**Walk-behind battery floor scrubber**

**Who needs it and why**
- Cleaning teams in schools, shops and clinics. They mop hard floors by hand and leave them wet.
- One person should wet, scrub and dry the floor in one pass, with no mains cable.
- About 2,000 machines a year, at a middle price.

**Work it must do**
- Turn standard 508 mm floor pads, 22 mm thick, at 150 to 220 rpm.
- Carry at least 50 L of clean water and take back at least 45 L of dirty water. Suction must stop by itself when the dirty tank is full.
- Pick up the water in tight turns too, down to a radius of 250 mm at the midpoint between the main wheels.
- Scrub for an hour per charge.

**Must fit**
- Two 12 V, 105 Ah batteries, each 305 × 170 × 225 mm and 27 kg.
- The customers' own shelf chargers, which have a 50 A two-pole plug.

**Operator**
- Grips between 800 and 1,100 mm above the floor, adjustable by at least 40 mm.
- Brush and water stop when the operator lets go. Either hand can run them, with less than 20 N.
- For transport the pad lifts at least 30 mm and the squeegee 25 mm, each with less than 200 N.
- Pads are changed and the squeegee is taken off without tools.

**Limits**
- At most 1,500 mm long and 1,150 mm high, to fit store rooms and to see over.
- At most 820 mm wide, to pass doorways.
- At most 150 kg with batteries, without water.
- Must not tip backward on a 1 in 12 ramp, at any fill.

**Surroundings**
- Indoors, with detergent, grit and dirty water every day, and frequent bumps against walls and shelving.

# The design

Positions run back from the front (x), to the right of the centre line (y) and up from the floor (z), in mm.

## What the brief turns into

- **Weight:** I estimate 128 kg dry. With 62 L of water that is 190 kg, or 1,860 N.
- **Current:** a 560 W brush, 450 W suction and an 8 W valve draw 1,018 / 24 = 42 A.
- **Pad torque:** 560 W at 200 rpm (20.9 rad/s) gives at most 27 N·m.
- **Stacked load:** 55 L of dirty water weighs 540 N. I allow 600 N for the water.

## Decisions

**1. One tank above the other.** The dirty tank could stand behind the clean one. In a body 500 wide and 350 high, 45 L needs 257 mm of length. The machine is 1,341 long as it is, so it would grow to about 1,600. The recovery tank therefore sits on the solution tank.

**2. The lower tank is the frame.** A steel chassis of 5 m of 40 × 40 × 2 tube would add about 12 kg to push, and more welding and coating. The solution tank is already a deep double-walled box, so it carries the brackets of the axle, the lift and the console. It is polyethylene with a 6 mm wall. Blind inserts are spin-welded into it, so the brackets' screw holes don't leak. The weight presses the axle brackets against the inserts' flanges and does not pull the inserts out. How far the wall creeps there with both tanks full is still to be worked out.

**3. Batteries low and ahead of the axle.** Their centre is 60 ahead of it. If it were 60 behind, the machine's centre of mass would move back by 54 × 120 / 128 = 51, out of an estimated 89 ahead of the axle. The bay is 316 × 356 at its floor, for a pair that measures 305 × 342. The emptied recovery tank tips 85° sideways on a long hinge to open the bay, and a webbing stay holds it. The main connector's free half is both the disconnect and the charging plug.

**4. Pushed, not driven.** A traction drive costs money, mass and battery charge. Two 203 wheels carry most of the weight, and two casters steer in front. If one wheel takes half of the 245 kg with both tanks full, the 22.2 axle sees 1,202 N × 45 mm / 1,078 mm³ = 50 MPa at its bracket. Mild steel yields at 235, which leaves room for bumps; the fatigue of the welds there has yet to be calculated.

**5. A pad head that stays level.** On a single hinged arm, a head that sinks 2.5° as the pad wears would tilt a 508 pad by 22 mm, its whole thickness. A guide link 52 above the 298 long arm makes a parallelogram.
- Turning the arm 8° lifts the pad 298 × sin 8° = 41 mm.
- The head weighs about 150 N and presses the pad down. The pedal sits 365 behind the pivot, so it needs about 150 × 298 / 365 = 120 N.
- The arm is 179.6 inside and turns on brackets 178 wide. The 0.8 a side takes up bending scatter and powder.

**6. Water through the driver.** Water runs by gravity through a strainer and a solenoid valve into a trough on the pad driver, and through six holes to the pad. Three headed studs hang the driver in bayonet slots, and running torque keeps them in the closed ends. 120 short spikes turn the pad, and a hand-turned retainer holds it up.

**7. A squeegee wider than the door limit.** Two demands clash with the squeegee this close to the axle. In a 250 mm turn the pad's outer edge runs at √(250² + 375²) + 254 = 705.
- The tips of an 820 squeegee reach √(660² + 165²) = 680 and leave a 25 mm wet strip.
- The tips of a 933 squeegee reach √(716² + 165²) = 735.

I draw the wider one for dry floors; the missed width stays open (next step 4). Two curved blades lead the water to a hose in the middle. The squeegee swings 12° each way, and small wheels set how far the blades bend.

**8. Suction that shuts itself off.** Air and water enter the recovery tank, the water drops out, and the motor draws air through a float cage just under the lid. The float closes at an estimated 55 L, 825 above the floor. The drain hose's plugged end is clipped higher, at about 860.

**9. The operator's end.** The console pivots on a rod, and two spring pins lock it at three angles. Either trigger presses the same microswitch, which feeds the brush and water rockers. Each motor has its own 35 A breaker and contactor.

## Making it at 2,000 a year

- **Tanks, skirt housing, console:** rotational moulding, then routing and drilling. It gives large hollow shapes from modest tools. It asks for an even wall and round corners, and most deep recesses get 1.5° of draft.
- **Lid, fill cover and screen, driver, retainer, hubs, rollers, triggers:** injection moulding, with even walls, ribs and draft.
- **Treads:** moulded over a rib on the hubs.
- **Drive plate:** die-cast aluminium, reamed and broached.
- **Squeegee housing:** gravity die-cast aluminium, drilled and tapped.
- **Brackets, arm, levers, panels:** laser-cut steel, bent and powder coated.
- **Straps:** stainless strip, cut and rolled.
- **Blades, curtains, bumper bands, gaskets:** cut from sheet on steel-rule dies.
- **Axle, rod and pins:** turned. **Pivot bushes:** sintered bronze.
- **Bought:** gear motor, vacuum motor, batteries, casters, 6004 bearings, valve, strainer, float, switches, contactors, breakers, hinge, hoses and fasteners.

## Order of assembly

1. Weld inserts and barbs into the solution tank; fit fill screen, cover and sight tube.
2. Build the lift with brush motor and drive plate, and bolt it under the tank.
3. Add the water line, then the axle with the squeegee's mount, then the wheels.
4. Bolt on the skirt housing with rollers and casters; add curtains and bands.
5. Fit the wired console, lock plates and lift lever.
6. Fit the contactor plate and batteries.
7. Build up the recovery tank, hinge it on and fasten its stay.
8. Twist in the pad driver, slide on the squeegee, and test flow, suction and triggers.

## Check against the brief

| Target | Verdict |
|---|---|
| 508 pad, 150 to 220 rpm | Met: 200 rpm by the motor's rating |
| 50 L clean, 45 L dirty | Estimated 62 and 55 L; fill test to come |
| Suction stops when full | Float fitted; to be tested |
| Pick-up in a 250 mm turn | **Missed** on the inside. On the outside the tips cover the pad's path by 30 mm, and by 37 at full swing. On the inside the rear blade then misses about 20 mm of it (next step 2); drying to be tested |
| One hour per charge | Needs 42 of 105 Ah, and at 42 A the batteries give less than their rating; to be tested |
| Batteries and charger plug | Met: the bay gives 316 × 356 × 276 for 305 × 342 × 225; the plug is a 50 A two-pole one |
| Grips 800 to 1,100, 40 of adjustment | Met: 925, 951 and 976 |
| Stops on letting go, under 20 N | Stop met. The spring adds under 1 N at the finger; the switch's share is to be tested |
| Pad lift 30, under 200 N | Met: 41 mm, about 120 N |
| Squeegee lift 25, under 200 N | **Missed** at full swing: the leading tip then rises (786 − 662) × sin 8° = 17 mm (next step 3). In line, both tips rise 31, less the lift cable's slack, which has to be set. Lever force to be tested |
| No tools for pad and squeegee | Squeegee met, with two hand knobs. The pad's retainer has wings; the drag of its lock nut and the reach under the skirt are to be tested |
| 1,500 long, 1,150 high | Met: 1,341, and under 1,400 with the console lowered; 1,040 high |
| 820 wide | **Missed:** 933. With the squeegee off, the machine is 576 wide (next step 4) |
| 150 kg | Estimated 128 kg; to be weighed |
| 1 in 12 ramp (4.8°) | Estimated to tip at 10° with the dirty tank full; to be tested, also part-filled, when water runs to the rear |
| Detergent, grit and bumps | Rollers and rubber bands meet walls, but the squeegee's blade tips stand 26 outside its rollers; shocks, and the bare aluminium squeegee housing and drive plate in alkaline water, are to be tested |
| Middle price | Not costed; parts and tools must be priced before release |

**Weak spots I still have to settle**
- A full clean tank holds more than the dirty tank takes back; the sight tube needs a mark at that volume.
- With no traction drive, the machine with both tanks full needs (128 + 62 + 55) × 9.81 / 12 = 200 N to hold on the steepest ramp. Let go, it rolls away (next step 1).
- The skirt is fixed, so pad and driver are reached from below; if that proves too awkward, part of it must open.
- At the lowest stop the pad retainer clears the floor by only 0.2 mm on paper, which the play in the pivots can use up. The pedal latch's slot must be shortened.
- Nothing but friction keeps the driver's studs in their slots while the motor stands still; they need a catch.
- The triggers' pull ends on the switch's case, so they need a stop of their own.
- The lid's hinge strap is only pushed onto its pegs, which should get heads.
- The recovery tank's floor is flat, so some dirt stays behind until it is given a fall to the drain.
- There is no cock before the strainer, so the tank is drained before the strainer is opened; one is to be added.
- The exhaust hose needs about 140 mm of slack beyond its normal run before the tank can tip fully.

## Next steps

None of these changes is in the model that follows. All four hold up its release.

1. Fit the main wheels with a parking brake that holds the 200 N and sets itself when the grips are let go. With one set by hand, a machine that slips from the hands still rolls.
2. Open the squeegee's swing stops until the rear blade covers the pad's inner edge; the angle and the room beside the wheels have to be worked out.
3. Add a guide that pulls the squeegee into line as it lifts; it adds to the lever force.
4. Move the squeegee and its pivot back and cut it to 820: with the tips 280 behind the axle it reaches √(660² + 280²) = 717, past the pad's 705. If its swing can't cover the pad's inner edge as well, ask the buyer: may the squeegee come off at doorways under 933, or should pick-up in tight turns give way?

design.py (build123d, millimetres) builds the pieces and their assembly, and ends with product, the parts list, where each made piece names the folder of its shop programs. Its other words: bodies: what moves as one, the first standing still; joins: how the copies of a body hold; joints: a tree, each at 0 in the pose drawn; stops: copies that meet at the end of a range; loops: pins that close a linkage; couples: gears, screws, belts and cables; followers: pushed along until they touch; rolls: how it runs on the floor; springs: their two ends; cables: drawn only; order: each copy with the way it comes from, and how far; show: about six seconds of the product at work; along: threaded on before the wire is fixed; slings: cloth or cord fast to two bodies; bends: pressed aside as the other moves; in_place: wound, tied or threaded where it sits; carries: the load of its use; yearly: how many are made in a year; spec: the ratings, loads, sizes and flows of such a product; turn: leaves its place by turning. Part 1 of 3:

FILE: design.py
"""Walk-behind battery floor scrubber, 24 V, with one 508 mm pad. It drives toward -x."""
import math
from collections import Counter, defaultdict
from functools import cache

from build123d import *


PLATE, SHEET, STRAP, PANEL, HINGE_T, GASKET, FOAM = 4.76, 3.04, 1.9, 1.52, 2, 4, 10  # stock sheet
PANEL_FOAM, PANEL_GAP, ELBOW_FOAM, ELBOW_GAP, FILM = 3, 2, 6, 4, 0.5  # gaskets, free and squeezed; the gauge's window
BEND, PLAY = 1.05, 0.3  # inside bend radius in thicknesses; play beside a moving plate
M8_FREE, BUSH_D, EYE, FLANGE_D, BUSH_FLANGE, SHORT_BUSH, LONG_BUSH, DOWEL, CLINCH = 8.4, 14, 14.3, 24, 2, 5.4, 22.6, 6, 10.5
FORK_PLAY, FORK_BUSH = 0.8, 6.5  # where one bent channel turns in another: play at each side, and the bush that leaves as much under its flange
INSERTS = {8: (14, 20, 24), 6: (12, 16, 20)}
RIVET_NUTS = {8: (11, 20, 16), 6: (9, 16, 14)}
PROUD = 1  # their flanges
UP, DOWN, FORE, AFT, LEFT, RIGHT = (0, 0, 1), (0, 0, -1), (-1, 0, 0), (1, 0, 0), (0, -1, 0), (0, 1, 0)
SIDES = (-1, 1)
ON_FLOOR = (Align.CENTER, Align.CENTER, Align.MIN)

# Tanks. The body is lofted through sections that fan out from the axle.
AXLE_X, WHEEL_R = 720, 101.5
WALL, SEAM, BASE, LEDGE, TOWER, SIDE, FLANK, STEP = 6, 4, 226, 572, 852, 254, 224, 26
TOWER_CROWN, TOWER_END = (1030, TOWER), (1134, 830)
RIM, LIP, EASE = 12, 10.5, 4  # radii of the outer edges, and of the rims and floors of the recesses
BODY = [  # angle, top radius, crown, top half width, corner, shoulder radius, its inner and outer half width, arch radius
    (185, 585, 18, 222, 36, 515, 225, 227, 465), (175, 612, 18, 226, 36, 545, 227, 229, 450), (165, 644, 18, 231, 36, 582, 232, 234, 422), (155, 684, 16, 232, 33, 620, 234, 238, 400),
    (145, 722, 13, 218, 28, 640, 228, 244, 386), (135, 756, 10, 198, 23, 641, 219, 251, 379), (125, 782, 8, 183, 20, 634, 213, SIDE, 380),
    (115, 798, 7, 177, 20, 630, 211, SIDE, 385), (105, 809, 6, 176, 20, 632, 212, SIDE, 392), (95, 821, 6, 176, 20, 640, 213, SIDE, 401),
    (85, 833, 6, 176, 20, 657, 212, SIDE, 414), (75, 844, 6, 176, 20, 684, 207, SIDE, 435), (65, 856, 6, 176, 20, 713, 202, SIDE, 463),
    (55, 890, 6, 174, 20, 744, 199, SIDE, 497), *[(angle, 925, 6, 174, 20, 775, 198, SIDE, 535) for angle in range(45, -26, -10)]]
LOWER = [(0, BASE), (762, BASE, 50), (912, 98, 14), (969, 174, 300), (1036, 311, 900), (1086, 478, 400), (1106, 569, 30), (1124, 595, 30), (1150, 700, 60),
         (*TOWER_END, 14), (*TOWER_CROWN, 200), (912, TOWER, 14), (905, LEDGE, 10), (283, LEDGE, 26), (240, 790), (0, 790)]
UPPER = [(244, 790), (286.5, LEDGE + SEAM, 30), (901, LEDGE + SEAM, 14), (908, TOWER + SEAM, 12), (1036, TOWER + SEAM, 14), (1036, 1000), (244, 1000)]
DRAFT = 1.5  # of the deep recesses, which are sized at their narrow ends
BAY, WELL = (502, 818, -178, 178, 300, 600), (303, 462, -165, 165, 100, 600)  # for batteries and brush motor
VAULT, PASSAGE, HOSE_WAY = (175, 380, -128, 128, 100, 540), (410, 600, -115, 115, 530, 700), (760, 1000, 25, 112, 440, 700)  # under the nose, for the leads, for the drain hose
TUNNEL_Z, RECESS_X, RECESS_Y, SILL = 262, 865, 140, 545
NOSE, NOSE_R = (698, 300), 606  # the floor of the tongue-shaped recess
FILL_ANGLE, FILL_D, CUP, SCREEN_SCREWS, PLUG_AT = 142.5, 76, 18, 52, (1108, -222, 713.4, (2, -3, 6))
LID_TILT, LID_AT, LID_SEAT, LID_OPENING = 6, (711, 0, 897), (300, 250), [(-128, -103, 25), (100, -103, 25), (100, 103, 25), (-128, 103, 25)]
LID_R, LID_TOP, PEG, FOLD, STRAP_SCREWS = 800, 34, (95, 12), (139, 14), [(111, s * 38) for s in SIDES]
ELBOW, ELBOW_TILT, ELBOW_WALL, SOCKET, CAGE_SCREW, CUFF_D = 280, 35, 2.8, 40, 7, 46  # the float shuts under the lid, at 55 L
ELBOW_FOOT, FOOT_T, PORT_SCREWS = (116, 94, 20), (3, 3.8), [(a * 30, s * 34) for a in SIDES for s in SIDES]
VAC_X, VAC_Z, VAC_EARS, PORT_D, INLET_X, DRAIN_AT, STAY_Y = 430, 715, 84, 44, 985, (856, 69, LEDGE + SEAM), -5
HINGE_X, HINGE_PITCH, HINGE_ROW, OPEN = 660, 130, 24, 85

# Skirt
SKIRT_WALL, SKIRT_Z, DECK, SKIRT_X, SKIRT_Y, SKIRT_R, KINK, SKIRT_END = 5, 96, 172, 4, 270, 22, 413, (586, 226)
CURTAIN, CURTAIN_Z, BAND, BAND_Z, SCREW_Z = 4, (5, 126), 6, (85, 126), 112
ROLLER_D, ROLLER_W, DECK_ROLLER, TANK_ROLLER, CAP_AT = 76, 22, (23, 250, 136), (123, 200, BASE - PROUD), (36, 105)
CASTER_AT, CASTER_HOLES, CASTER_TRAIL, SKIRT_BOLTS = (80, 182), 48, 24, [(300, 196), (520, 196)]

# Console
CONSOLE_WALL, CONSOLE_Y, CHEEK, GRIP, GRIP_D, GRIP_Y, FLARE = 5, 110, 28, (1253, 976), 39, 245, (33, 128)
CONSOLE = [(1040, 915, 14), (1128, 955, 330), (1222, 1046, 70), (1336, 1003, 62), (1298, 830, 300), (1218, 735, 50), (1128, 742, 40), (1040, 830, 50)]
PANEL_SIZE, WINDOW, WINDOW_DEPTH, PANEL_SCREWS, PANEL_TILT, BACK_TILT = (112, 144), (83, 118, 12), 20, (98, 130), 30, 108
TILT_AT, LOCK_R, LOCK_ANGLE, LOCK_STEP, ROD_D = (1058, 862), 150, -37, 7, 15.875
TRIGGER_IN, TRIGGER_UP, TRIGGER_Y, PULL, SPRING_Y, SPRING_WALL, THUMB_Y, UNLOCK = 98, 34, 44, 4, 24, 30, 34, 6
TRIGGER_STOPS, SWITCH_SCREWS, KEY_AT, KEY_HOLE = [(7.4, s * 12) for s in SIDES], [(-14, s * 11) for s in SIDES], (18, 0), (19, 16)
ROCKERS, ROCKER_HOLE = [(12, y) for y in (-36, 0, 36)], (37, 21)
GAUGE, GAUGE_X, STANDOFF, GAUGE_HOLES, GAUGE_WIRES, LAMPS = (26, 100), -27, 10, [(0, s * 44) for s in SIDES], [(0, 32), (0, 36.2)], [(-7, y) for y in (-15, -5, 5, 15)]

# Brush lift and drive
ARM_AT, ARM_TILT, ARM_FRONT, ARM_REAR, ARM_WEB, LINK_RISE, FORK, LIFT = (640, 170), 8, 298, 365, 28, 52, 89, 8
LATCH_AT, LATCH_BOLTS, LATCH_TURN, TREAD_Z, SINK = (1000, 278), (304, 400), 9, 370, 2.5  # the head sinks 13 to follow a worn pad or a dip, and stops before the retainer meets the floor
MOUNT_BOLTS = (68, 226)  # beside the tunnel's walls, which carry the head
SPIKE, SPIKE_RINGS, SPIKES, PINCH, NUT_AF = (1.6, 0.6, 4), (90, 140, 170, 200, 230), 24, 6, 12.92
PAD_T, DRIVER_D, DRIVE_R, STUD_R, TWIST, DRIVE_Z, HUB_TOP, HEAD_Z = 22, 483, 90, 62, 24, 62, 92, 100
SHAFT_D, KEY, KEYWAY, MOTOR_SCREWS, MOTOR_X, NOZZLE_AT = 19.05, 6.35, 12.4, 35, 24, (100, 52)  # 3/4 in shaft with a 1/4 in key

# Axle and wheels
AXLE_D, JOURNAL, SEAT_D, RACE_W, TRACK, WHEEL_W, RIM_R, BOSS_W, LUGS = 22.225, 20, 41.92, 12, 185, 50, 94, 40, 30  # 6004 bearings, 20 x 42 x 12
LEAD_IN, TYRE_KEY = 0.8, (2.5, 3)  # chamfer of the bearing seats; height and width of the rib that the tread is moulded round
CAP_R, CAP_DEPTH, BARB_AT, CAP_GROOVE = RIM_R - 3.3, 10, 3.05, (RIM_R - 2.5, WHEEL_W - 6, WHEEL_W - 3)  # the hubcap snaps in
CHEEK_Y, AXLE_BOLTS = 160, [(625, 196), (675, 196), (725, 196)]

# Squeegee: two arcs about points of the centre line
FRONT_X, FRONT_R, REAR_X, REAR_R, HOUSING_Y, HOUSING_Z, HOUSING_WALL, RIB_Y = 235, 790, 480, 614, 435, (28, 61), 8, (140, 290)
FRONT_BLADE, REAR_BLADE, BLADE_H, STRAP_Z, THUMB_Z = 3, 4, 60, (24, 59), 50
FRONT_PITCH, REAR_PITCH, FRONT_ARC, REAR_ARC = 11, 14, (33, 34.5), (45, 49)  # screw pitch; half arcs of strap and blade
FRONT_SLOTS, STRAP_SLOT, NOTCH = [k * FRONT_PITCH for k in range(-2, 3)], (26, 7), (8, 9)
EAR, STUB_X, STUB_TOP, KNOB_AT, SWING_Z, SMALL_R, LUG_REACH, LUG_Y = (903, 402, 73), 1060, 122, (1057, 58), 80, 25.4, 36, 333
PITCH_AT, SPRING_X, SWING_X, SLOT_R, SWING, MOUNT_Y, HANGER_Z = (662, 48), 775, 830, 120, 12, 60, 152
LEVER_AT, LEVER_W, LEVER_H, LEVER_ARM, THROW, SIDESTEP, PIN_R = (1097, 680), 30, 357, 140, 16, 5.5, 135
LAY_OVER, LUG_Z, LUG_SLOT = 0.7, 30, 10  # the squeegee pitches down so far, bending its blades, until its wheels land; they are reset in slots
LOCK_BOLTS, BRIDGE_Z = [(962, 785), (1005, 785)], 815
HOLDER_Y, HOLDER_BOLTS, HOLDER_SEATS, CLIP = 160, (-58, -26), [(100, 14), (42, 14)], (44, 38)  # the clip's seat and throat
LOCK_Y = RECESS_Y - PROUD - PLATE  # inner faces of the lock plates

# Turned outsides (radius, z), tubes (outside, bore, length) and springs (wire, outside, coils, free, fitted)
AXLE_END = [(9.2, TRACK + BOSS_W - 0.5), (JOURNAL / 2, TRACK + BOSS_W - 2), (JOURNAL / 2, TRACK), (AXLE_D / 2, TRACK)]
ROD_END = [(4.7, LOCK_Y + PLATE + PLAY), (5, LOCK_Y + PLATE), (5, LOCK_Y - 0.2), (ROD_D / 2, LOCK_Y - 0.2)]
POST = [(BUSH_D / 2, 0), (BUSH_D / 2, PLAY + PLATE + SIDESTEP), (9, PLAY + PLATE + SIDESTEP), (9, 23), (12.7, 23), (12.7, 25)]
LOCK_PIN = [(6.35, 20), (6.35, LOCK_Y + 4), (5.85, LOCK_Y + 4.5), (3, LOCK_Y + 4.5), (3, LOCK_Y + 11.5), (2.5, LOCK_Y + 12)]
AXLE_HOLE, ROD_HOLE, POST_BORE, LOCK_BORE = 19, 19, 8.5, 12.875
SPACERS = {"console": (19.05, 16.05, LOCK_Y - CONSOLE_Y - 0.3), "bearing": (25.4, 20.4, BOSS_W - 2 * RACE_W)}
SPRINGS = {"squeegee": (2.2, 23.5, 9, 90, HANGER_Z - PLATE - SWING_Z + PLAY), "adapter": (2.5, 46, 3, 52, 31),
           "lever": (1.4, 22, 3, 28, 23 - PLAY - PLATE), "lock": (1, 11.5, 14, 55, 40), "trigger": (0.7, 8.4, 12, 34, SPRING_WALL - SHEET)}


def polar(centre, radius, angle):
    return centre[0] + radius * math.cos(math.radians(angle)), centre[1] + radius * math.sin(math.radians(angle))


def at(x, y, z, way=UP):
    """A place whose z axis points that way."""
    return Plane((x, y, z), z_dir=way).location


def xz(point, y=0):
    return Pos(point[0], y, point[1])


def both(half):
    return [*half, *[(x, -y, *r) for x, y, *r in half[::-1]]]


def outline(points, grow=0, smooth=False):
    """A face through corners (x, y) or (x, y, radius), grown all round. Smooth corners are cubics, which loft better than arcs."""
    spots = [Vector(p[:2]) for p in points]
    hand = math.copysign(1, sum(a.cross(b).Z for a, b in zip(spots, spots[1:] + spots[:1])))
    corners = []
    for before, p, after, given in zip(spots[-1:] + spots, spots, spots[1:] + spots[:1], points):
        u, v = (p - before).normalized(), (after - p).normalized()
        half = math.atan2(u.cross(v).Z, u.dot(v)) * hand / 2
        p += (u + v).normalized().cross(Vector(0, 0, hand)) * (grow / math.cos(half))
        cut = max(given[2] + math.copysign(1, half) * grow, 0) * math.tan(abs(half)) if given[2:] else 0
        a, b, pull = p - u * cut, p + v * cut, cut * 2 / 3 * (1 - math.tan(half / 2) ** 2)
        corners.append((a, b, [] if not cut else [Edge.make_bezier(a, a + u * pull, b - v * pull, b) if smooth else Edge.make_tangent_arc(a, u, b)]))
    edges = [e for (_, last, _), (a, _, round_) in zip(corners[-1:] + corners, corners) for e in [Edge.make_line(last, a), *round_]]
    return Face(Wire(edges))


def bent(line, t, radius=None):
    """The section of a bent sheet that lies to the left of the line."""
    spots, r = [Vector(p) for p in line], radius or BEND * t
    lefts = [Vector(0, 0, 1).cross((b - a).normalized()) for a, b in zip(spots, spots[1:])]
    near, far = [], []
    for p, m, n in zip(spots, lefts[:1] + lefts, lefts + lefts[-1:]):
        q, turn = p + (m + n) * (t / (1 + m.dot(n))), m.cross(n).Z
        near.append((p.X, p.Y, r + t * (turn > 0))[:2 + (abs(turn) > 1e-6)])
        far.append((q.X, q.Y, r + t * (turn < 0))[:2 + (abs(turn) > 1e-6)])
    return outline(near + far[::-1])


def across(points, half=400, grow=0):
    """An outline in x and z, drawn across the machine."""
    return Solid.extrude(Plane.XZ.offset(-half - grow) * outline(points, grow), (0, -2 * (half + grow), 0))


def upright(points, z0, z1, grow=0):
    return Solid.extrude(Pos(0, 0, z0 - grow) * outline(points, grow), (0, 0, z1 - z0 + 2 * grow))


def pocket(box, radius, grow, draft=0):
    """A box with round edges. It widens upward by the draft, or downward if that is negative."""
    x0, x1, y0, y1, z0, z1 = box
    low, high = [max(s * (z1 - z0) * math.tan(math.radians(draft)), 0) for s in SIDES]
    ends = Solid.extrude(Plane.YZ.offset(-100) * outline([(y0 - low, z0), (y1 + low, z0), (y1 + high, z1), (y0 - high, z1)], grow), (1500, 0, 0))
    block = (across([(x0 - low, z0), (x1 + low, z0), (x1 + high, z1), (x0 - high, z1)], grow=grow) & ends).solid()
    return block.fillet(radius + grow, block.edges())


def drum(centre, radius):
    return Solid.make_cylinder(radius, 800, Plane((centre[0], -400, centre[1]), DOWN, RIGHT))


def turned(points):
    """An outline (radius, z) revolved about z."""
    return Solid.revolve(Plane.XZ * outline(points), 360, Axis.Z)


def rod(d, z0, z1, place=Location()):
    return place * Solid.make_cylinder(d / 2, z1 - z0, Plane.XY.offset(z0))


def arc(centre, radius, start, sweep):
    return Edge.make_circle(radius, Plane.XY, start, start + sweep).moved(Pos(*centre))


def rim(faces):
    """The edges round a set of faces."""
    return [edge for edge, n in Counter(e for f in faces for e in f.edges()).items() if n == 1]


def sharp(shape, where=lambda x, y, z: True):
    """The edges at which two faces meet at an angle."""
    normals = defaultdict(list)
    for face in shape.faces():
        for edge in face.edges():
            normals[edge].append(face.normal_at(edge @ 0.5))
    return [edge for edge, (a, *b) in normals.items() if b and a.dot(b[0]) < 0.98 and where(*edge.center())]


def drilled(holes):
    return [rod(d, -depth, 2, place) for place, d, depth in holes]


def inserted(places, sizes):
    return [(place, sizes[0], WALL + 3) for place in places]


# Places that several pieces share
HEAD_AT, PEDAL_AT, LOCK_AT = polar(ARM_AT, -ARM_FRONT, ARM_TILT), polar(ARM_AT, ARM_REAR, ARM_TILT), polar(TILT_AT, LOCK_R, LOCK_ANGLE)
HEAD, ARM = Pos(HEAD_AT[0], 0, 0), xz(ARM_AT) * Rot(0, -ARM_TILT, 0)
FILL = xz(polar(NOSE, NOSE_R, FILL_ANGLE)) * Rot(0, 90 - FILL_ANGLE, 0)
LID = Pos(*LID_AT) * Rot(0, -LID_TILT, 0)
FACES = [Pos(1248, 0, 988) * Rot(0, PANEL_TILT, 0), Pos(1283.5, 0, 888.5) * Rot(0, BACK_TILT, 0)]
TOP, BACK = [face * Pos(0, 0, PANEL_GAP) for face in FACES]  # the panels, on their gaskets
WINDOWS = [Pos(face.position) * Rot(0, tilt, 0) for face, tilt in zip(FACES, (45, 90))]  # routed square to the flats that the console stands on
SHELF = BACK * Pos(-TRIGGER_UP, 0, -TRIGGER_IN) * Rot(0, -90, 0)
HINGE_Y, HINGE_Z = SIDE + PROUD + 4, LEDGE + SEAM / 2
LINE_Y, LINE_Z, OUTLET_X, FILTER_X, VALVE_X = 115, 145, 900, 795, 680  # the solution line
SIGHT, SIGHT_BOW = [(906, 135), (1040, 645)], (980, 1140)  # the tank's lowest point, and just above the lower lip of its fill opening
SLOPE = math.degrees(math.atan2(TOWER_CROWN[1] - TOWER_END[1], TOWER_END[0] - TOWER_CROWN[0]))
HOLDER = xz(TOWER_END, HOLDER_Y) * Pos(0, 0, PROUD / math.cos(math.radians(SLOPE)))
BOARD = Pos(WELL[1], 0, WELL[5]) * Rot(0, -90 - DRAFT, 0) * Pos(-135, 0, PROUD)

skirt_bolts = [at(x, s * y, BASE, DOWN) for x, y in SKIRT_BOLTS for s in SIDES]
axle_bolts = [at(x, s * y, BASE, DOWN) for s in SIDES for x, y in AXLE_BOLTS]
pivot_bolts = [at(ARM_AT[0] + a * MOUNT_BOLTS[0] / 2, s * MOUNT_BOLTS[1] / 2, TUNNEL_Z, DOWN) for a in SIDES for s in SIDES]
latch_bolts = [at(RECESS_X, -46, z, AFT) for z in LATCH_BOLTS]
lock_bolts = [at(x, s * RECESS_Y, z, (0, -s, 0)) for s in SIDES for x, z in [*LOCK_BOLTS, LEVER_AT]]
board_bolts = [BOARD * Pos(0, s * 92, -PROUD) for s in SIDES]
holder_bolts = [HOLDER * Rot(0, SLOPE, 0) * Pos(x, 0, -PROUD) for x in HOLDER_BOLTS]
hinge_bolts = [[at(HINGE_X + k * HINGE_PITCH, SIDE, HINGE_Z + s * HINGE_ROW, RIGHT) for k in (-1, 0, 1)] for s in SIDES]
stay_bolts = [at(RECESS_X, STAY_Y, 500, AFT), at(DRAIN_AT[0], STAY_Y, DRAIN_AT[2], DOWN)]
bumpers = [at(x, -215, LEDGE) for x in (450, 800)]
vacuum_bolts = [at(*polar((VAC_X, 0), VAC_EARS, angle), VAC_Z, DOWN) for angle in (60, 180, 300)]
port_bolts = [at(VAC_X + x, y, VAC_Z, DOWN) for x, y in PORT_SCREWS]
strap_screws = [LID * Pos(*point) for point in STRAP_SCREWS]
sight_barbs = [at(x, -RECESS_Y, z, RIGHT) for x, z in SIGHT]
caster_bolts = [at(CASTER_AT[0] + a * CASTER_HOLES / 2, s * CASTER_AT[1] + b * CASTER_HOLES / 2, SKIRT_Z, DOWN) for s in SIDES for a in SIDES for b in SIDES]
roller_bolts = [at(x, s * y, z) for x, y, z in (DECK_ROLLER, TANK_ROLLER) for s in SIDES]
caps = [at(CAP_AT[0], s * CAP_AT[1], DECK) for s in SIDES]
TAPER = Vector(SKIRT_END[0] - KINK, SKIRT_END[1] - SKIRT_Y)
curtain_screws = {s: [*[at(SKIRT_X, s * y, SCREW_Z, FORE) for y in (30, 190)], *[at(x, s * SKIRT_Y, SCREW_Z, (0, s, 0)) for x in (90, 235, 380)]] for s in SIDES}
band_screws = {s: [at(KINK + TAPER.X * f, s * (SKIRT_Y + TAPER.Y * f), SCREW_Z, (-TAPER.Y, s * TAPER.X, 0)) for f in (0.3, 0.85)] for s in SIDES}
panel_screws = [face * Pos(a * PANEL_SCREWS[0] / 2, s * PANEL_SCREWS[1] / 2, 0) for face in (BACK, TOP) for a in SIDES for s in SIDES]
screen_screws = [FILL * Pos(0, s * SCREEN_SCREWS, 0) for s in SIDES]
GLAND = at(1160, 0, 806, DOWN)
KNEE = Rot(0, -ELBOW_TILT, 0) * Pos(ELBOW, 0, 0)
CAGE_PIN = KNEE * at(22.7, 0, CAGE_SCREW - SOCKET, AFT)
PEDAL_Y = PLAY - FORK - FORK_PLAY
LATCH = xz(LATCH_AT, PEDAL_Y + PLATE + PLAY)
GATE = [tuple(Vector(LEVER_AT) + Vector(s * (LEVER_W + DOWEL + 0.1) / 2, PIN_R).rotate(Axis.Z, -turn))[:2] for s, turn in ((-1, 0), (-1, THROW), (1, THROW))]  # stop, catch, stop
UNITS = {"contactor": [(18, s * 52) for s in SIDES], "breaker": [(-48, y) for y in (0, 66, -66)], "connector": [(-20, -124)]}  # on the contactor plate
CONNECTOR_SCREWS = [(-36, 0), (-20, 0)]
UNIT_SCREWS = [*[(x + s * 29, y) for x, y in UNITS["contactor"] for s in SIDES], *[(x + a, y + b) for x, y in UNITS["connector"] for a, b in CONNECTOR_SCREWS], *[(x, y + s * 24) for x, y in UNITS["breaker"] for s in SIDES]]
spring_pegs = [at(-SPRING_WALL, s * SPRING_Y, PLAY + ROLLER_W / 2, AFT) for s in SIDES]

front_screws = [Pos(FRONT_X, 0, THUMB_Z) * Rot(0, 0, (k - 2.5) * FRONT_PITCH) * at(FRONT_R, 0, 0, FORE) for k in range(6)]
rear_screws = [Pos(REAR_X, 0, THUMB_Z) * Rot(0, 0, (k - 2.5) * REAR_PITCH) * at(REAR_R, 0, 0, AFT) for k in range(6)]
ears, knobs = [at(EAR[0], s * EAR[1], EAR[2]) for s in SIDES], [at(KNOB_AT[0], s * KNOB_AT[1], SWING_Z) for s in SIDES]
HOUSING_THREADS = [*[(place, 6, 13) for place in front_screws + rear_screws], *[(place, 8, 17) for place in ears], *[(place, 8, 20) for place in knobs]]
LOCK_WINDOWS = [(at(ROD_D / 2, 0, s * (THUMB_Y - UNLOCK / 2), AFT), 5 + UNLOCK, ROD_D / 2) for s in SIDES]  # the thumb pins move in these

SOLUTION_HOLES = [*inserted(skirt_bolts + axle_bolts + pivot_bolts + latch_bolts + lock_bolts, INSERTS[8]), *inserted(board_bolts + hinge_bolts[0] + stay_bolts[:1] + bumpers + holder_bolts, INSERTS[6]),
                  (FILL, FILL_D, 9), (at(*PLUG_AT), 25, 9), *[(place, 2.7, 9) for place in screen_screws], *[(place, 14, 9) for place in [*sight_barbs, at(OUTLET_X, RECESS_Y, LINE_Z, LEFT)]]]
RECOVERY_HOLES = [*inserted(vacuum_bolts + hinge_bolts[1] + stay_bolts[1:], INSERTS[6]), *[(place, 5.5, 9) for place in port_bolts], *[(place, 3.2, 9) for place in strap_screws],
                  (at(VAC_X, 0, VAC_Z, DOWN), PORT_D, 9), (at(INLET_X, 0, TOWER + SEAM, DOWN), 32, 9), (at(*DRAIN_AT, DOWN), 35, 9)]
SKIRT_HOLES = [*inserted(roller_bolts, RIVET_NUTS[8]), *inserted(caster_bolts, RIVET_NUTS[6]), *[(place, 10, 8) for place in caps],
               *[(place * Pos(0, 0, PROUD) * Rot(180, 0, 0), 9, 8) for place in skirt_bolts], *[(place * Pos(0, 0, BASE - SKIRT_Z), 30, 8) for place in skirt_bolts],
               *[(place, 3.6, 6) for s in SIDES for place in curtain_screws[s] + band_screws[s]]]
ELBOW_HOLES = [*[(at(x, y, FOOT_T[1]), 5.5, 6) for x, y in PORT_SCREWS], (CAGE_PIN, 3.6, 5)]
CONSOLE_SEATS = [(at(x, s * CONSOLE_Y, z, (0, s, 0)), ROD_D - 0.03, CHEEK + 3) for x, z in (TILT_AT, LOCK_AT) for s in SIDES]
CONSOLE_HOLES = [*[(place, 3.2, 8 + PANEL_GAP) for place in panel_screws], (GLAND, 20, 8),
                 *[(SHELF * at(1, s * CONSOLE_Y, PLAY + ROLLER_W / 2, (0, s, 0)), 32, 8) for s in SIDES]]


# Rotomoulded pieces: each form gives the outside with w = 0 and the room inside with w = the wall.
@cache
def body(w):
    sections = []
    for angle, top, crown, half, corner, shoulder, root, side, arch in BODY:
        a, b = [max(1, STEP / rise) for rise in (side - root, side - FLANK)]  # the steps soften as they fade toward the nose
        flank = [(top, half, corner), (shoulder, root, 8 * a), (shoulder - STEP, side, 22 * a), (arch, side, 22 * b), (arch - STEP, FLANK, 8 * b), (60, FLANK)]
        ridge = (top + 1.6 * crown, 0, 0.47 * half ** 2 / crown)
        sections.append(Pos(AXLE_X, 0, WHEEL_R) * Rot(0, -angle, 0) * outline([*both(flank), ridge], -w, smooth=True).outer_wire())
    return Solid.make_loft(sections)


def tongue(prism, w):
    """The recess down the nose, inside the prism."""
    with BuildPart() as p:
        add(prism)
        add(drum(NOSE, NOSE_R - w), mode=Mode.SUBTRACT)
        fillet(rim([max(p.faces().filter_by(GeomType.CYLINDER), key=lambda f: f.area)]), 5 + w)
    return p.part


def tank(profile, recesses, w):
    with BuildPart() as p:
        add(body(w))
        add(across(profile, grow=-w), mode=Mode.INTERSECT)
        fillet(rim(p.faces().filter_by(GeomType.BSPLINE)), RIM - w)
        add(recesses, mode=Mode.SUBTRACT)
        fillet(sharp(p.part), LIP - w)
    return p.part


def eased(recess, w, floor=0):
    """A recess rounded at its lowest face, or with floor -1 at its highest."""
    return recess.fillet(EASE + w, recess.faces().sort_by(Axis.Z)[floor].edges())


@cache
def solution_form(w):
    x, y, z = TANK_ROLLER
    tunnel = across([(420, 0), (1300, 0), (1300, 950), (820, 950), (820, SILL), (RECESS_X, SILL, 20), (RECESS_X, TUNNEL_Z, 25), (420, TUNNEL_Z)], RECESS_Y, w)
    tunnel = tunnel.fillet(12 + w, [e for e in rim(tunnel.faces().filter_by(Axis.Y)) if 200 < e.center().Z < 600 and 600 < e.center().X < 1000])
    nose = tongue(Rot(0, -90, 0) * upright(both([(388, 36, 34), (630, 78, 2000), (770, 104)]), -330, -20, w), w)
    notches = [eased(upright([(0, s * 350), (0, s * (y - 44)), (x + 44, s * (y - 44), 44), (x + 44, s * 350)], 100, z + 36, w), w, -1) for s in SIDES]  # over the rollers
    return tank(LOWER, [pocket(BAY, 8, w, DRAFT), pocket(WELL, 20, w, -DRAFT), pocket(VAULT, 20, w, -DRAFT), *[pocket(box, 15, w, DRAFT) for box in (PASSAGE, HOSE_WAY)], tunnel, nose, *notches], w)


def make_solution_tank():
    with BuildPart() as p:
        add(solution_form(0))
        add(solution_form(WALL), mode=Mode.SUBTRACT)
        add(drilled(SOLUTION_HOLES), mode=Mode.SUBTRACT)
    return p.part


@cache
def recovery_form(w):
    x, y = LID_SEAT[0] / 2, LID_SEAT[1] / 2
    seat = Solid.extrude(Pos(0, 0, -w) * LID * outline(both([(-x - 24, 42, 10), (-x, 42, 12), (-x, y, 34), (x, y, 34)]), w), (0, 0, 80))  # with a finger notch
    nose = tongue(upright(both([(215, 91), (430, 122, 12)]), 600, 900, w), w)
    return tank(UPPER, [nose, eased(seat, w), pocket((VAC_X - 108, VAC_X + 108, -108, 135, 500, VAC_Z), 14, w, -DRAFT)], w)


def make_recovery_tank():
    with BuildPart() as p:
        add(recovery_form(0))
        add(recovery_form(WALL), mode=Mode.SUBTRACT)
        add([LID * upright(LID_OPENING, -WALL - 2, 1), *drilled(RECOVERY_HOLES)], mode=Mode.SUBTRACT)
    return p.part


@cache
def skirt_form(w):
    plinth = upright([*both([(102, FLANK + 2, 38), (700, FLANK + 2)]), (76, 0, 1300)], 0, 400, -w)
    with BuildPart() as step:
        add(pocket((-50, 640, -350, 350, DECK, 300), 4, w))
        add(plinth, mode=Mode.SUBTRACT)
        fillet([e for e in rim(step.faces().sort_by(Axis.Z)[:1]) if 50 < e.center().X < 600 and abs(e.center().Y) < 300], 4 + w)
    with BuildPart() as p:
        add(upright(both([(SKIRT_X, SKIRT_Y, SKIRT_R), (KINK, SKIRT_Y, SKIRT_R), (*SKIRT_END, 8), (SKIRT_END[0], 150, 8), (195, 150, 60)]), SKIRT_Z, BASE - PROUD, -w))
        add(step.part, mode=Mode.SUBTRACT)
        for s in SIDES:  # pockets for the corner rollers
            x, y, z = DECK_ROLLER
            corner = upright([(-60, s * 350), (-60, s * (y - 48)), (x + 48, s * (y - 48), 44), (x + 48, s * 350)], z, 300, w)
            add(corner.fillet(4 + w, corner.edges().group_by(Axis.Z)[0]), mode=Mode.SUBTRACT)
        if not w:
            fillet(sharp(p.part), SKIRT_WALL)
    return p.part


def make_skirt_housing():
    with BuildPart() as p:
        add(skirt_form(0))
        add(skirt_form(SKIRT_WALL), mode=Mode.SUBTRACT)
        add(drilled(SKIRT_HOLES), mode=Mode.SUBTRACT)
    return p.part


@cache
def console_form(w):
    top, back = [[(face * Pos(s, 0, 0)).position for s in (-120, 0)] for face in FACES]
    ridge, foot = Axis(top[0], top[1] - top[0]).intersect(Plane(FACES[1])), back[1] + (back[1] - back[0]) * ((back[1].Z - GLAND.position.Z) / (back[0].Z - back[1].Z))
    hollow = across([(top[0].X, top[0].Z), (ridge.X, ridge.Z, 10), (foot.X, foot.Z, 12), (1000, foot.Z), (1000, 650), (1420, 650), (1420, 1120), (top[0].X, 1120)], CONSOLE_Y - CHEEK, w)
    with BuildPart() as p:
        add(across(CONSOLE, CONSOLE_Y, -w))
        fillet(rim(p.faces().filter_by(Axis.Y)), 11 - w)
        add(hollow.fillet(5 + w, rim(hollow.faces().filter_by(Axis.Y))), mode=Mode.SUBTRACT)
        for s in SIDES:  # hollow grips with flared roots
            add(at(GRIP[0], 0, GRIP[1], (0, s, 0)) * turned([(0, 100), (FLARE[0] - 1.1 * w, 100), (GRIP_D / 2 - w, FLARE[1] - w / 4, 10 + w), (GRIP_D / 2 - w, GRIP_Y - w, 8 - w), (0, GRIP_Y - w)]))
        fillet([e for e in p.edges().filter_by(GeomType.CIRCLE) if e.is_closed and abs(abs(e.center().Y) - CONSOLE_Y + w) < 0.1], 8 + w)
        fillet(sharp(p.part), 8 - w)
    return p.part


def make_console():
    with BuildPart() as p:
        add(console_form(0))
        add(console_form(CONSOLE_WALL), mode=Mode.SUBTRACT)
        with BuildSketch(*map(Plane, WINDOWS)):
            RectangleRounded(*WINDOW)
        extrude(amount=WINDOW_DEPTH, both=True, mode=Mode.SUBTRACT)
        add(drilled(CONSOLE_HOLES + CONSOLE_SEATS), mode=Mode.SUBTRACT)
    return p.part


# Injection mouldings
def make_lid():
    def dome(w):
        with BuildPart() as p:
            with BuildSketch(Plane.XY.offset(GASKET - w)):
                RectangleRounded(LID_SEAT[0] - 7 - 2 * w, LID_SEAT[1] - 7 - 2 * w, 30 - w)
            extrude(amount=45, taper=3)
            add(drum((0, LID_TOP - LID_R), LID_R - w), mode=Mode.INTERSECT)
            fillet(rim([max(p.faces().filter_by(GeomType.CYLINDER), key=lambda f: f.area)]), 13 - w)
        return p.part

    with BuildPart() as p:
        add(dome(0))
        add(dome(3), mode=Mode.SUBTRACT)
        with Locations(*[(PEG[0], s * PEG[1], 11) for s in SIDES]):  # pegs for the hinge strap
            Cone(2.4, 2.6, 15.5, align=ON_FLOOR)
    return p.part


def nose_plate(length, lower, upper, height):
    """A plate 3 thick that lies on the nose."""
    return (upright(both([(-length, lower, 3), (length, upper, 3)]), -10, 20) & drum((0, -NOSE_R), NOSE_R + height + 3)) - drum((0, -NOSE_R), NOSE_R + height)


def make_fill_screen():
    r = FILL_D / 2
    with BuildPart() as p:
        add(nose_plate(60, 71, 85, 0))
        add(turned([(0, -CUP), (r - 2.6, -CUP), (r - 0.6, 2 - CUP), (r - 0.2, 1), (0, 1)]))
        add(turned([(0, 2.5 - CUP), (r - 3.7, 2.5 - CUP), (r - 2.9, 3.3 - CUP), (r - 2.5, 5), (0, 5)]), mode=Mode.SUBTRACT)
        with Locations(*[(0, s * SCREEN_SCREWS, 3) for s in SIDES]):
            CounterSinkHole(2, 3.7, 4, 90)
        with BuildSketch():  # strainer holes
            with HexLocations(5, 5, 5):
                Circle(2.5)
        extrude(amount=-CUP, mode=Mode.SUBTRACT)
    return p.part


def finger_cups(w):
    with BuildPart() as p:
        with BuildSketch(Plane.XY.offset(4.5 + w)):
            Circle(FILL_D / 2 - 2.8 - w)
            Rectangle(7 + 2 * w, FILL_D, mode=Mode.SUBTRACT)
        extrude(amount=-15.5, taper=1)
    return p.part


def make_fill_cover():
    with BuildPart() as p:
        add(nose_plate(51, 60, 69, 3))
        add(finger_cups(0))  # they plug into the screen and leave a bar to lift it by
        add(finger_cups(2.5), mode=Mode.SUBTRACT)
    return p.part


def disc_wheel(r):
    w = ROLLER_W / 2
    half = [(EYE / 2 + 0.15, w), (10.6, w), (10.9, 2.4), (11.6, 1.7), (r - 4.7, 1.7), (r - 4, 2.4), (r - 3.7, w), (r - 0.3, w, 2.5)]
    with BuildPart() as p:
        with BuildSketch(Plane.XZ):
            with Locations((0, PLAY + w)):
                add(outline([(EYE / 2, 0), *half, (r, 0), *both(half)[len(half):]]))
        revolve(axis=Axis.Z)
    return p.part


def make_roller():
    return disc_wheel(ROLLER_D / 2)


def make_squeegee_wheel():
    return disc_wheel(SMALL_R)


def rim_line():
    """The outside of the hub, with the rib that keys the tread."""
    mid, (high, wide) = BOSS_W / 2, TYRE_KEY
    return [(RIM_R - 0.3, 0), (RIM_R, mid - wide / 2), (RIM_R + high - 0.1, mid - wide / 2), (RIM_R + high, mid), (RIM_R + high - 0.1, mid + wide / 2), (RIM_R, mid + wide / 2), (RIM_R - 0.4, WHEEL_W)]


def hub_moulding():
    mid = BOSS_W / 2
    with BuildPart() as p:
        with BuildSketch(Plane.XZ):
            add(outline([(20.4, 0), (24, 0), (24.2, mid - 1.6), (RIM_R - 3.6, mid - 1.6), (RIM_R - 3.3, 0), *rim_line(),
                         (RIM_R - 3.1, WHEEL_W), (RIM_R - 3.6, mid + 1.6), (24.2, mid + 1.6), (24, BOSS_W), (20.4, BOSS_W), (20.2, BOSS_W - 11.5), (19.8, BOSS_W - 11.5),
                         (19.7, mid), (19.8, 11.5), (20.2, 11.5)]))
        revolve(axis=Axis.Z)
        with BuildSketch(Plane.XY.offset(mid)):  # spokes
            with PolarLocations((RIM_R + 21) / 2, 8):
                Rectangle(RIM_R - 24, 2.4)
        extrude(amount=14, both=True, taper=0.75)
    return p.part


def make_wheel_hub():
    with BuildPart() as p:
        add(hub_moulding())
        seat = turned([(0, 0), (SEAT_D / 2 + LEAD_IN, 0), (SEAT_D / 2, LEAD_IN), (SEAT_D / 2, RACE_W), (0, RACE_W)])  # 6004 outer rings are pressed in
        add([seat, at(0, 0, BOSS_W, DOWN) * seat], mode=Mode.SUBTRACT)
        add(rod(2 * CAP_GROOVE[0], *CAP_GROOVE[1:]), mode=Mode.SUBTRACT)
    return p.part


def make_tyre():
    with BuildPart() as p:
        with BuildSketch(Plane.XZ):
            add(outline([(WHEEL_R, 0, 4), (WHEEL_R, WHEEL_W, 4), *rim_line()[::-1]]))
        revolve(axis=Axis.Z)
        for s in SIDES:  # staggered notches from both shoulders; closed diamonds would not draw
            with BuildSketch(*[Plane(Pos(0, 0, WHEEL_W / 2) * Rot(0, 0, (k + s / 4) * 360 / LUGS) * Plane.YZ.offset(WHEEL_R - 2.5).location) for k in range(LUGS)]):
                Polygon((-7, s * 26), (-1, 0), (1, 0), (7, s * 26), align=None)
            extrude(amount=4, mode=Mode.SUBTRACT)
    return p.part


def make_hubcap():
    r = CAP_R
    with BuildPart() as p:
        with BuildSketch(Plane.XZ):
            with BuildLine():
                Polyline((0, 4), (0, 1.5))
                TangentArc((0, 1.5), (r - 2.5, -2.3), tangent=(1, 0))
                Polyline((r - 2.5, -2.3), (r - 2.3, -CAP_DEPTH), (r - 0.4, -CAP_DEPTH), (r + 0.05, -6), (r + 0.7, -BARB_AT), (r + 0.05, -BARB_AT), (r, 0))
                TangentArc((0, 4), (r, 0), tangent=(1, 0))
            make_face()
        revolve(axis=Axis.Z)
    return p.part


def make_trigger():  # the same piece turned over serves the other hand
    with BuildPart() as p:
        with BuildSketch():  # blade and inner arm
            add(outline([(0, 1 - TRIGGER_Y), (4.4, 1 - TRIGGER_Y), (4.4, 130, 24.4), (-2, 146), (-6.1, 144.4), (0, 129.15, 20)]))
        extrude(amount=9, both=True, taper=0.75)
        with BuildSketch():  # stiffening web
            Polygon((2, 0), (10, 2), (10, 70), (2, 125), align=None)
        extrude(amount=1.5, both=True)
        with BuildSketch():
            Circle(11)
        extrude(amount=ROLLER_W / 2, both=True, taper=0.75)
        add(turned([(0, -12), (EYE / 2 + 0.15, -12), (EYE / 2, 0), (EYE / 2 + 0.15, 12), (0, 12)]), mode=Mode.SUBTRACT)
        add(at(1, SPRING_Y - TRIGGER_Y, 0, FORE) * Solid.make_cone(2.5, 2, 6))  # spring peg
    return p.part


def elbow_leg(w, length):
    """One leg of the float elbow, from its mitre along -x."""
    leg = Solid.make_cone(22 - w, 22 - w + 0.01 * (length + 30), length + 30, Plane((30, 0, 0), z_dir=FORE))
    return leg.split(Plane((0, 0, 0), z_dir=(-1, 0, 1)))


def elbow_legs(w):
    return [KNEE * elbow_leg(w, ELBOW + 60), KNEE * Rot(180, 0, 0) * Rot(0, 90, 0) * elbow_leg(w, SOCKET + w)]


def elbow_foot():
    x, y = ELBOW_FOOT[0] / 2, ELBOW_FOOT[1] / 2
    return [(-x, 0, 200), (2 - x, y, ELBOW_FOOT[2]), (x - 2, y, ELBOW_FOOT[2]), (x, 0, 200), (x - 2, -y, ELBOW_FOOT[2]), (2 - x, -y, ELBOW_FOOT[2])]


def elbow_moulding():
    edge, middle = FOOT_T
    with BuildPart() as p:
        with BuildSketch(Plane.YZ):  # flange, thinner toward its edges for draft
            Polygon((-50, 0), (50, 0), (50, edge), (0, middle), (-50, edge), align=None)
        extrude(amount=ELBOW_FOOT[0], both=True)
        add(upright(elbow_foot(), 0, 5), mode=Mode.INTERSECT)
        add(elbow_legs(0))
        add(elbow_legs(ELBOW_WALL), mode=Mode.SUBTRACT)
        split(bisect_by=Plane.XY)
    return p.part

def make_float_elbow():
    with BuildPart() as p:
        add(elbow_moulding())
        add(drilled(ELBOW_HOLES), mode=Mode.SUBTRACT)
    return p.part


def make_hose_adapter():
    with BuildPart() as p:
        with BuildSketch(Plane.XZ):
            add(outline([(16.4, 0), (35, 0), (35, -3), (19.3, -3, 0.5), (18.6, -78), (15.7, -78)]))
        revolve(axis=Axis.Z)
    return p.part


def nut_boss(height):
    """A boss whose pocket holds an M8 nut or head."""
    return Solid.make_cone(10.2, 10, height) - hexagon(NUT_AF, 0, height)


def make_pad_driver():
    r, top = DRIVER_D / 2, DRIVE_Z - PAD_T
    with BuildPart() as p:
        with BuildSketch(Plane.XZ):  # disc, water trough and rim
            add(outline([(M8_FREE / 2, 0), (r, 0), (r - 0.4, 20), (r - 3, 20), (r - 3.4, 4), (131.8, 4), (131.3, 30), (129, 30), (128.5, 4), (M8_FREE / 2, 4)]))
        revolve(axis=Axis.Z)
        with BuildSketch(Plane.XY.offset(2)):
            with PolarLocations(185, 12, 15):
                Rectangle(110, 2.8)
            with PolarLocations(102.5, 3):
                Rectangle(55, 2.8)
        extrude(amount=15, taper=0.75)
        with PolarLocations(STUD_R, 3):  # hollow towers for the studs
            Cone(17, 16, top, align=ON_FLOOR)
            Cone(13.5, 12.6, top - 3, align=ON_FLOOR, mode=Mode.SUBTRACT)
            Hole(M8_FREE / 2, top + 1)
        with PolarLocations(116, 6, 30):  # water runs through to the pad
            Cone(6, 6.2, 4, align=ON_FLOOR, mode=Mode.SUBTRACT)
        with Locations(*[polar((0, 0), radius, (k + row / 2) * 360 / SPIKES) for row, radius in enumerate(SPIKE_RINGS) for k in range(SPIKES)]):  # spikes drive the pad
            Cone(*SPIKE, rotation=(180, 0, 0), align=ON_FLOOR)
        add(Pos(0, 0, 4) * nut_boss(7))
    return p.part


def make_pad_retainer():  # it is screwed on by hand, by its two wings
    with BuildPart() as p:
        with BuildSketch(Plane.XZ):
            add(outline([(M8_FREE / 2, 0), (41, 0, 4), (42, -PINCH, 1), (65, -PINCH), (65, -PINCH - 3), (39.2, -PINCH - 3, 4), (38.2, -3, 1), (M8_FREE / 2, -3)]))
        revolve(axis=Axis.Z)
        add(at(0, 0, -3, DOWN) * nut_boss(5.5))
        with BuildSketch(Plane.XY.offset(-3)):
            with PolarLocations(25, 2):
                Rectangle(32, 2.6)
        extrude(amount=0.5 - PINCH, taper=1)
    return p.part


# Castings
def drive_plate_casting():
    with BuildPart() as p:
        with BuildSketch(Plane.XZ):
            add(outline([(8.4, 0), (DRIVE_R, 0), (DRIVE_R - 0.4, 11), (DRIVE_R - 3.5, 11), (DRIVE_R - 4, 4.5, 1.5), (15.8, 4.5, 2), (15, HUB_TOP - DRIVE_Z), (9.2, HUB_TOP - DRIVE_Z)]))
        revolve(axis=Axis.Z)
        with BuildSketch(Plane.XY.offset(3)):
            with PolarLocations(50.5, 3, 70):
                Rectangle(76, 4)
        extrude(amount=7, taper=2)
        with BuildSketch() as keyhole:  # bayonet slots: running torque keeps the studs in the closed ends
            SlotArc(arc((0, 0), STUD_R, 0, TWIST), EYE)
            with Locations(polar((0, 0), STUD_R, TWIST)):
                Circle(12.8)
        slot = extrude(amount=4.5, dir=UP, taper=-3, mode=Mode.PRIVATE)
        with PolarLocations(0, 3):
            add(slot, mode=Mode.SUBTRACT)
    return p.part


def make_drive_plate():
    with BuildPart() as p:
        add(drive_plate_casting())
        Hole(SHAFT_D / 2)
        with BuildSketch():
            Rectangle(KEYWAY, KEY, align=(Align.MIN, Align.CENTER))
        extrude(amount=HUB_TOP - DRIVE_Z, mode=Mode.SUBTRACT)
    return p.part


def crescent(inset, half):
    with BuildSketch() as s:
        with Locations((REAR_X, 0)):
            Circle(REAR_R - inset)
        with Locations((FRONT_X, 0)):
            Circle(FRONT_R + inset, mode=Mode.SUBTRACT)
        with Locations((1000, 0)):
            Rectangle(400, 2 * half, mode=Mode.INTERSECT)
    return s.sketch


def housing_casting():
    low, high = HOUSING_Z
    with BuildPart() as p:
        with BuildSketch(Plane.XY.offset(high)) as plan:
            add(crescent(0, HOUSING_Y))
            fillet(plan.vertices(), 3)
        extrude(amount=low - high, taper=1)
        with BuildSketch(Plane.XY.offset(high)) as trough:
            add(crescent(HOUSING_WALL, 385))
            with Locations(*[(1000, s * y) for s in SIDES for y in RIB_Y]):  # cross ribs, thin so that they freeze with the walls
                Rectangle(400, HOUSING_WALL / 2, mode=Mode.SUBTRACT)
            fillet(trough.vertices(), 3)
        extrude(amount=-20, taper=2, mode=Mode.SUBTRACT)
        with BuildSketch(Plane.XY.offset(low)) as channel:  # suction channel
            add(crescent(6, 410))
            fillet(channel.vertices(), 3)
        extrude(amount=6, taper=3, mode=Mode.SUBTRACT)
        with BuildSketch(Plane.XY.offset(high)):  # ears for the rollers
            add(outline([(EAR[0] - 13, -389, 12), (EAR[0] - 13, -417, 12), (922, -417, 5), (942, -389, 4)]))
        mirror(extrude(amount=EAR[2] - high, taper=2), Plane.XZ)
        for s in SIDES:
            add(Pos(KNOB_AT[0], s * KNOB_AT[1], 0) * turned([(0, 40), (11, 40), (9.5, SWING_Z), (0, SWING_Z)]))
        add(Pos(STUB_X, 0, 0) * turned([(0, 40), (20, 40), (18.5, STUB_TOP), (0, STUB_TOP)]))
        add(Pos(STUB_X, 0, 0) * turned([(0, 30), (14.8, 30), (13, STUB_TOP), (0, STUB_TOP)]), mode=Mode.SUBTRACT)
    return p.part


def make_squeegee_housing():
    with BuildPart() as p:
        add(housing_casting())
        add(drilled(HOUSING_THREADS), mode=Mode.SUBTRACT)
    return p.part


# Bent and flat steel
def channel(half, web, tip):
    """A U of plate along x: its outer half width, the outside of its web, the tips of its flanges."""
    line = [(-half, tip), (-half, web), (half, web), (half, tip)]
    return Solid.extrude(Plane.YZ.offset(-500) * bent(line if tip > web else line[::-1], PLATE), (2000, 0, 0))


def cross_holes(points, d):
    return [rod(d, -400, 400, at(x, 0, z, RIGHT)) for x, z in points]


def make_lift_arm():
    with BuildPart() as p:
        add(channel(FORK + FORK_PLAY + PLATE, ARM_WEB, -17))
        add(across([(-ARM_FRONT - 17, -17, 16), (ARM_REAR + 17, -17, 16), (ARM_REAR + 17, 16, 16), (-45, 16), (-45, 30), (-135, 30), (-135, 16), (-ARM_FRONT - 17, 16, 16)]), mode=Mode.INTERSECT)
        add(upright([(20, 0), (500, 0), (500, 200), (20, 200)], -30, 30), mode=Mode.SUBTRACT)  # only the left flange runs on to the pedal
        add([*cross_holes([(-ARM_FRONT, 0), (0, 0)], EYE), *cross_holes([(ARM_REAR, 0)], M8_FREE)], mode=Mode.SUBTRACT)
    return p.part


def make_guide_link():  # with the arm it forms a parallelogram that keeps the pad level
    with BuildPart() as p:
        with BuildSketch():
            SlotCenterToCenter(ARM_FRONT, 26)
            with GridLocations(ARM_FRONT, 0, 2, 1):
                Circle(EYE / 2, mode=Mode.SUBTRACT)
        extrude(amount=PLATE)
    return p.part


def make_mounting_plate():
    with BuildPart() as p:
        with BuildSketch():
            RectangleRounded(MOUNT_BOLTS[0] + 28, MOUNT_BOLTS[1] + 28, 10)
            with GridLocations(*MOUNT_BOLTS, 2, 2):
                Circle(4.5, mode=Mode.SUBTRACT)
        extrude(amount=PLATE)
    return p.part


def make_pivot_bracket():  # welded under the mounting plate
    top = TUNNEL_Z - PROUD - PLATE - ARM_AT[1]
    with BuildPart() as p:
        add(channel(FORK, top, -18))
        add(across([(-38, top + 1), (-38, 45, 20), (-18, -17, 16), (18, -17, 16), (38, 45, 20), (38, top + 1)]), mode=Mode.INTERSECT)
        add(cross_holes([(0, 0), (0, LINK_RISE)], M8_FREE), mode=Mode.SUBTRACT)
    return p.part


def make_motor_bracket():
    low, high = HEAD_AT[1], HEAD_AT[1] + LINK_RISE
    with BuildPart() as p:
        add(channel(FORK, HEAD_Z, high + 20))
        add(across([(-60, HEAD_Z - 1), (118, HEAD_Z - 1), (118, 132, 8), (50, 140, 20), (18, high + 17, 16), (-18, high + 17, 16), (-60, 132, 8)]), mode=Mode.INTERSECT)
        add(cross_holes([(0, low), (0, high)], M8_FREE), mode=Mode.SUBTRACT)
        with BuildSketch(Plane.XY.offset(HEAD_Z)):
            Circle(16)
            with PolarLocations(MOTOR_SCREWS, 4, 45):
                Circle(5.5)
            with Locations(NOZZLE_AT):
                Circle(5)
        extrude(amount=PLATE, mode=Mode.SUBTRACT)
    return p.part


def make_pedal_latch():
    centre, top = Vector(ARM_AT) - Vector(PEDAL_AT), TREAD_Z - PEDAL_AT[1]
    pin = Vector(LATCH_AT) - Vector(ARM_AT)
    start, raised = math.degrees(math.atan2(pin.Y, pin.X)), centre + pin.rotate(Axis.Z, LIFT)
    with BuildPart() as p:
        with BuildSketch(Plane.YZ):
            add(bent([(62, top), (0, top), (0, -20)], PLATE))
        extrude(amount=60, both=True)
        add(across([(-17, -17, 16), (17, -17, 16), (26, 70, 60), (54, top - 35, 10), (54, top + 1), (-26, top + 1), (-26, top - 28, 4), (-54, top - 34, 10), (-54, 85, 20)]), mode=Mode.INTERSECT)
        with BuildSketch(Plane.XZ):  # the pin runs up the slot; the notch at its top holds the head raised
            Circle(EYE / 2)
            SlotArc(arc(centre, pin.length, start - SINK, LIFT + SINK), EYE)
            SlotArc(arc((0, 0), raised.length, math.degrees(math.atan2(raised.Y, raised.X)), LATCH_TURN), EYE)
        extrude(amount=PLATE, both=True, mode=Mode.SUBTRACT)
    return p.part


def make_latch_bracket():
    wall, low, high = RECESS_X + PROUD - LATCH_AT[0], LATCH_BOLTS[0] - LATCH_AT[1] - 16, LATCH_BOLTS[1] - LATCH_AT[1] + 16
    with BuildPart() as p:
        with BuildSketch():
            add(bent([(wall, 54), (wall, 0), (18, 0)], PLATE))
        extrude(amount=high, both=True)
        add(across([(wall - 1, low), (wall + 30, low, 20), (-8, -17, 30), (17, -17, 16), (17, 17, 16), (-40, 17, 20), (wall + 30, high, 10), (wall - 1, high)]), mode=Mode.INTERSECT)
        add([*cross_holes([(0, 0)], M8_FREE), *[rod(9, -5, 9, LATCH.inverse() * place) for place in latch_bolts]], mode=Mode.SUBTRACT)
    return p.part


def axle_bracket(holes):
    top = BASE - PROUD - WHEEL_R
    with BuildPart() as p:
        with BuildSketch(Plane.YZ):
            add(bent([(CHEEK_Y + 55, top), (CHEEK_Y, top), (CHEEK_Y, -30)], PLATE))
        extrude(amount=120, both=True)
        add(across([(-112, top + 1), (-112, top - 32, 10), (-25, -24, 22), (22, -24, 22), (22, top + 1)]), mode=Mode.INTERSECT)
        add([*cross_holes([(0, 0)], AXLE_D + 0.3), *cross_holes(holes, 5.5), *[rod(9, top - 9, top, Pos(x - AXLE_X, y)) for x, y in AXLE_BOLTS]], mode=Mode.SUBTRACT)
    return p.part


def make_right_axle_bracket():  # it also carries the valve
    return axle_bracket([(VALVE_X - AXLE_X + s * 11, LINE_Z - WHEEL_R) for s in SIDES])


def make_left_axle_bracket():
    return axle_bracket([]).mirror(Plane.XZ)


def make_squeegee_hanger():
    x, z = PITCH_AT[0] - AXLE_X, PITCH_AT[1] - WHEEL_R
    top, seat = HANGER_Z - WHEEL_R, SPRING_X - AXLE_X
    with BuildPart() as p:
        add(channel(MOUNT_Y + FORK_PLAY + PLATE, top, z - 30))
        add(across([(-30, top + 1), (-30, 5, 30), (x - 24, z - 2, 14), (x + 2, z - 24, 14), (32, 0, 30), (seat + 22, top - 32, 8), (seat + 22, top + 1)]), mode=Mode.INTERSECT)
        add([*cross_holes([(0, 0)], AXLE_D + 0.3), *cross_holes([(x, z)], M8_FREE), rod(M8_FREE, top - 9, top, Pos(seat, 0))], mode=Mode.SUBTRACT)
    return p.part


def make_squeegee_mount():
    top, seat, swing = SWING_Z - PLAY - PITCH_AT[1], SPRING_X - PITCH_AT[0], SWING_X - PITCH_AT[0]
    with BuildPart() as p:
        add(channel(MOUNT_Y, top, -18))
        add(across([(-17, -17, 16), (swing, -17, 100), (swing + SLOT_R + 24, -2, 8), (swing + SLOT_R + 24, top + 1), (seat - 18, top + 1), (seat - 18, 17), (-17, 17, 16)]), mode=Mode.INTERSECT)
        add([*cross_holes([(0, 0)], EYE), *[rod(M8_FREE, top - 9, top, Pos(x, 0)) for x in (seat, swing, swing + SLOT_R)]], mode=Mode.SUBTRACT)
    return p.part


def make_swing_plate():
    knob = KNOB_AT[0] - SWING_X
    with BuildPart() as p:
        with BuildSketch():
            add(outline(both([(-26, 22, 20), (SLOT_R, 46, 100), (knob - 40, 80, 30), (knob + 24, 80, 10)])))
            Circle(EYE / 2, mode=Mode.SUBTRACT)
            SlotArc(arc((0, 0), SLOT_R, -SWING, 2 * SWING), EYE, mode=Mode.SUBTRACT)
            with Locations(*[(knob + 20, s * KNOB_AT[1]) for s in SIDES]):  # open slots: the squeegee slides off to the rear
                SlotCenterToCenter(40, 9, mode=Mode.SUBTRACT)
            with Locations((STUB_X - SWING_X + 20, 0)):
                SlotCenterToCenter(40, 50, mode=Mode.SUBTRACT)
        extrude(amount=PLATE)
    return p.part


def make_lift_lever():
    w = LEVER_W / 2
    with BuildPart() as p:
        with BuildSketch(Plane.YZ):
            add(bent([(PLATE, -20), (PLATE, LEVER_H), (-100, LEVER_H)], PLATE))
        extrude(amount=160, both=True)
        add(across([(w, -17, 14), (w, LEVER_H + 1), (-w, LEVER_H + 1), (-w, 17, 10), (-LEVER_ARM - 10, 10, 9), (-LEVER_ARM - 10, -10, 9)]), mode=Mode.INTERSECT)
        add([*cross_holes([(0, 0)], EYE), *cross_holes([(-LEVER_ARM, 0)], 6)], mode=Mode.SUBTRACT)
    return p.part
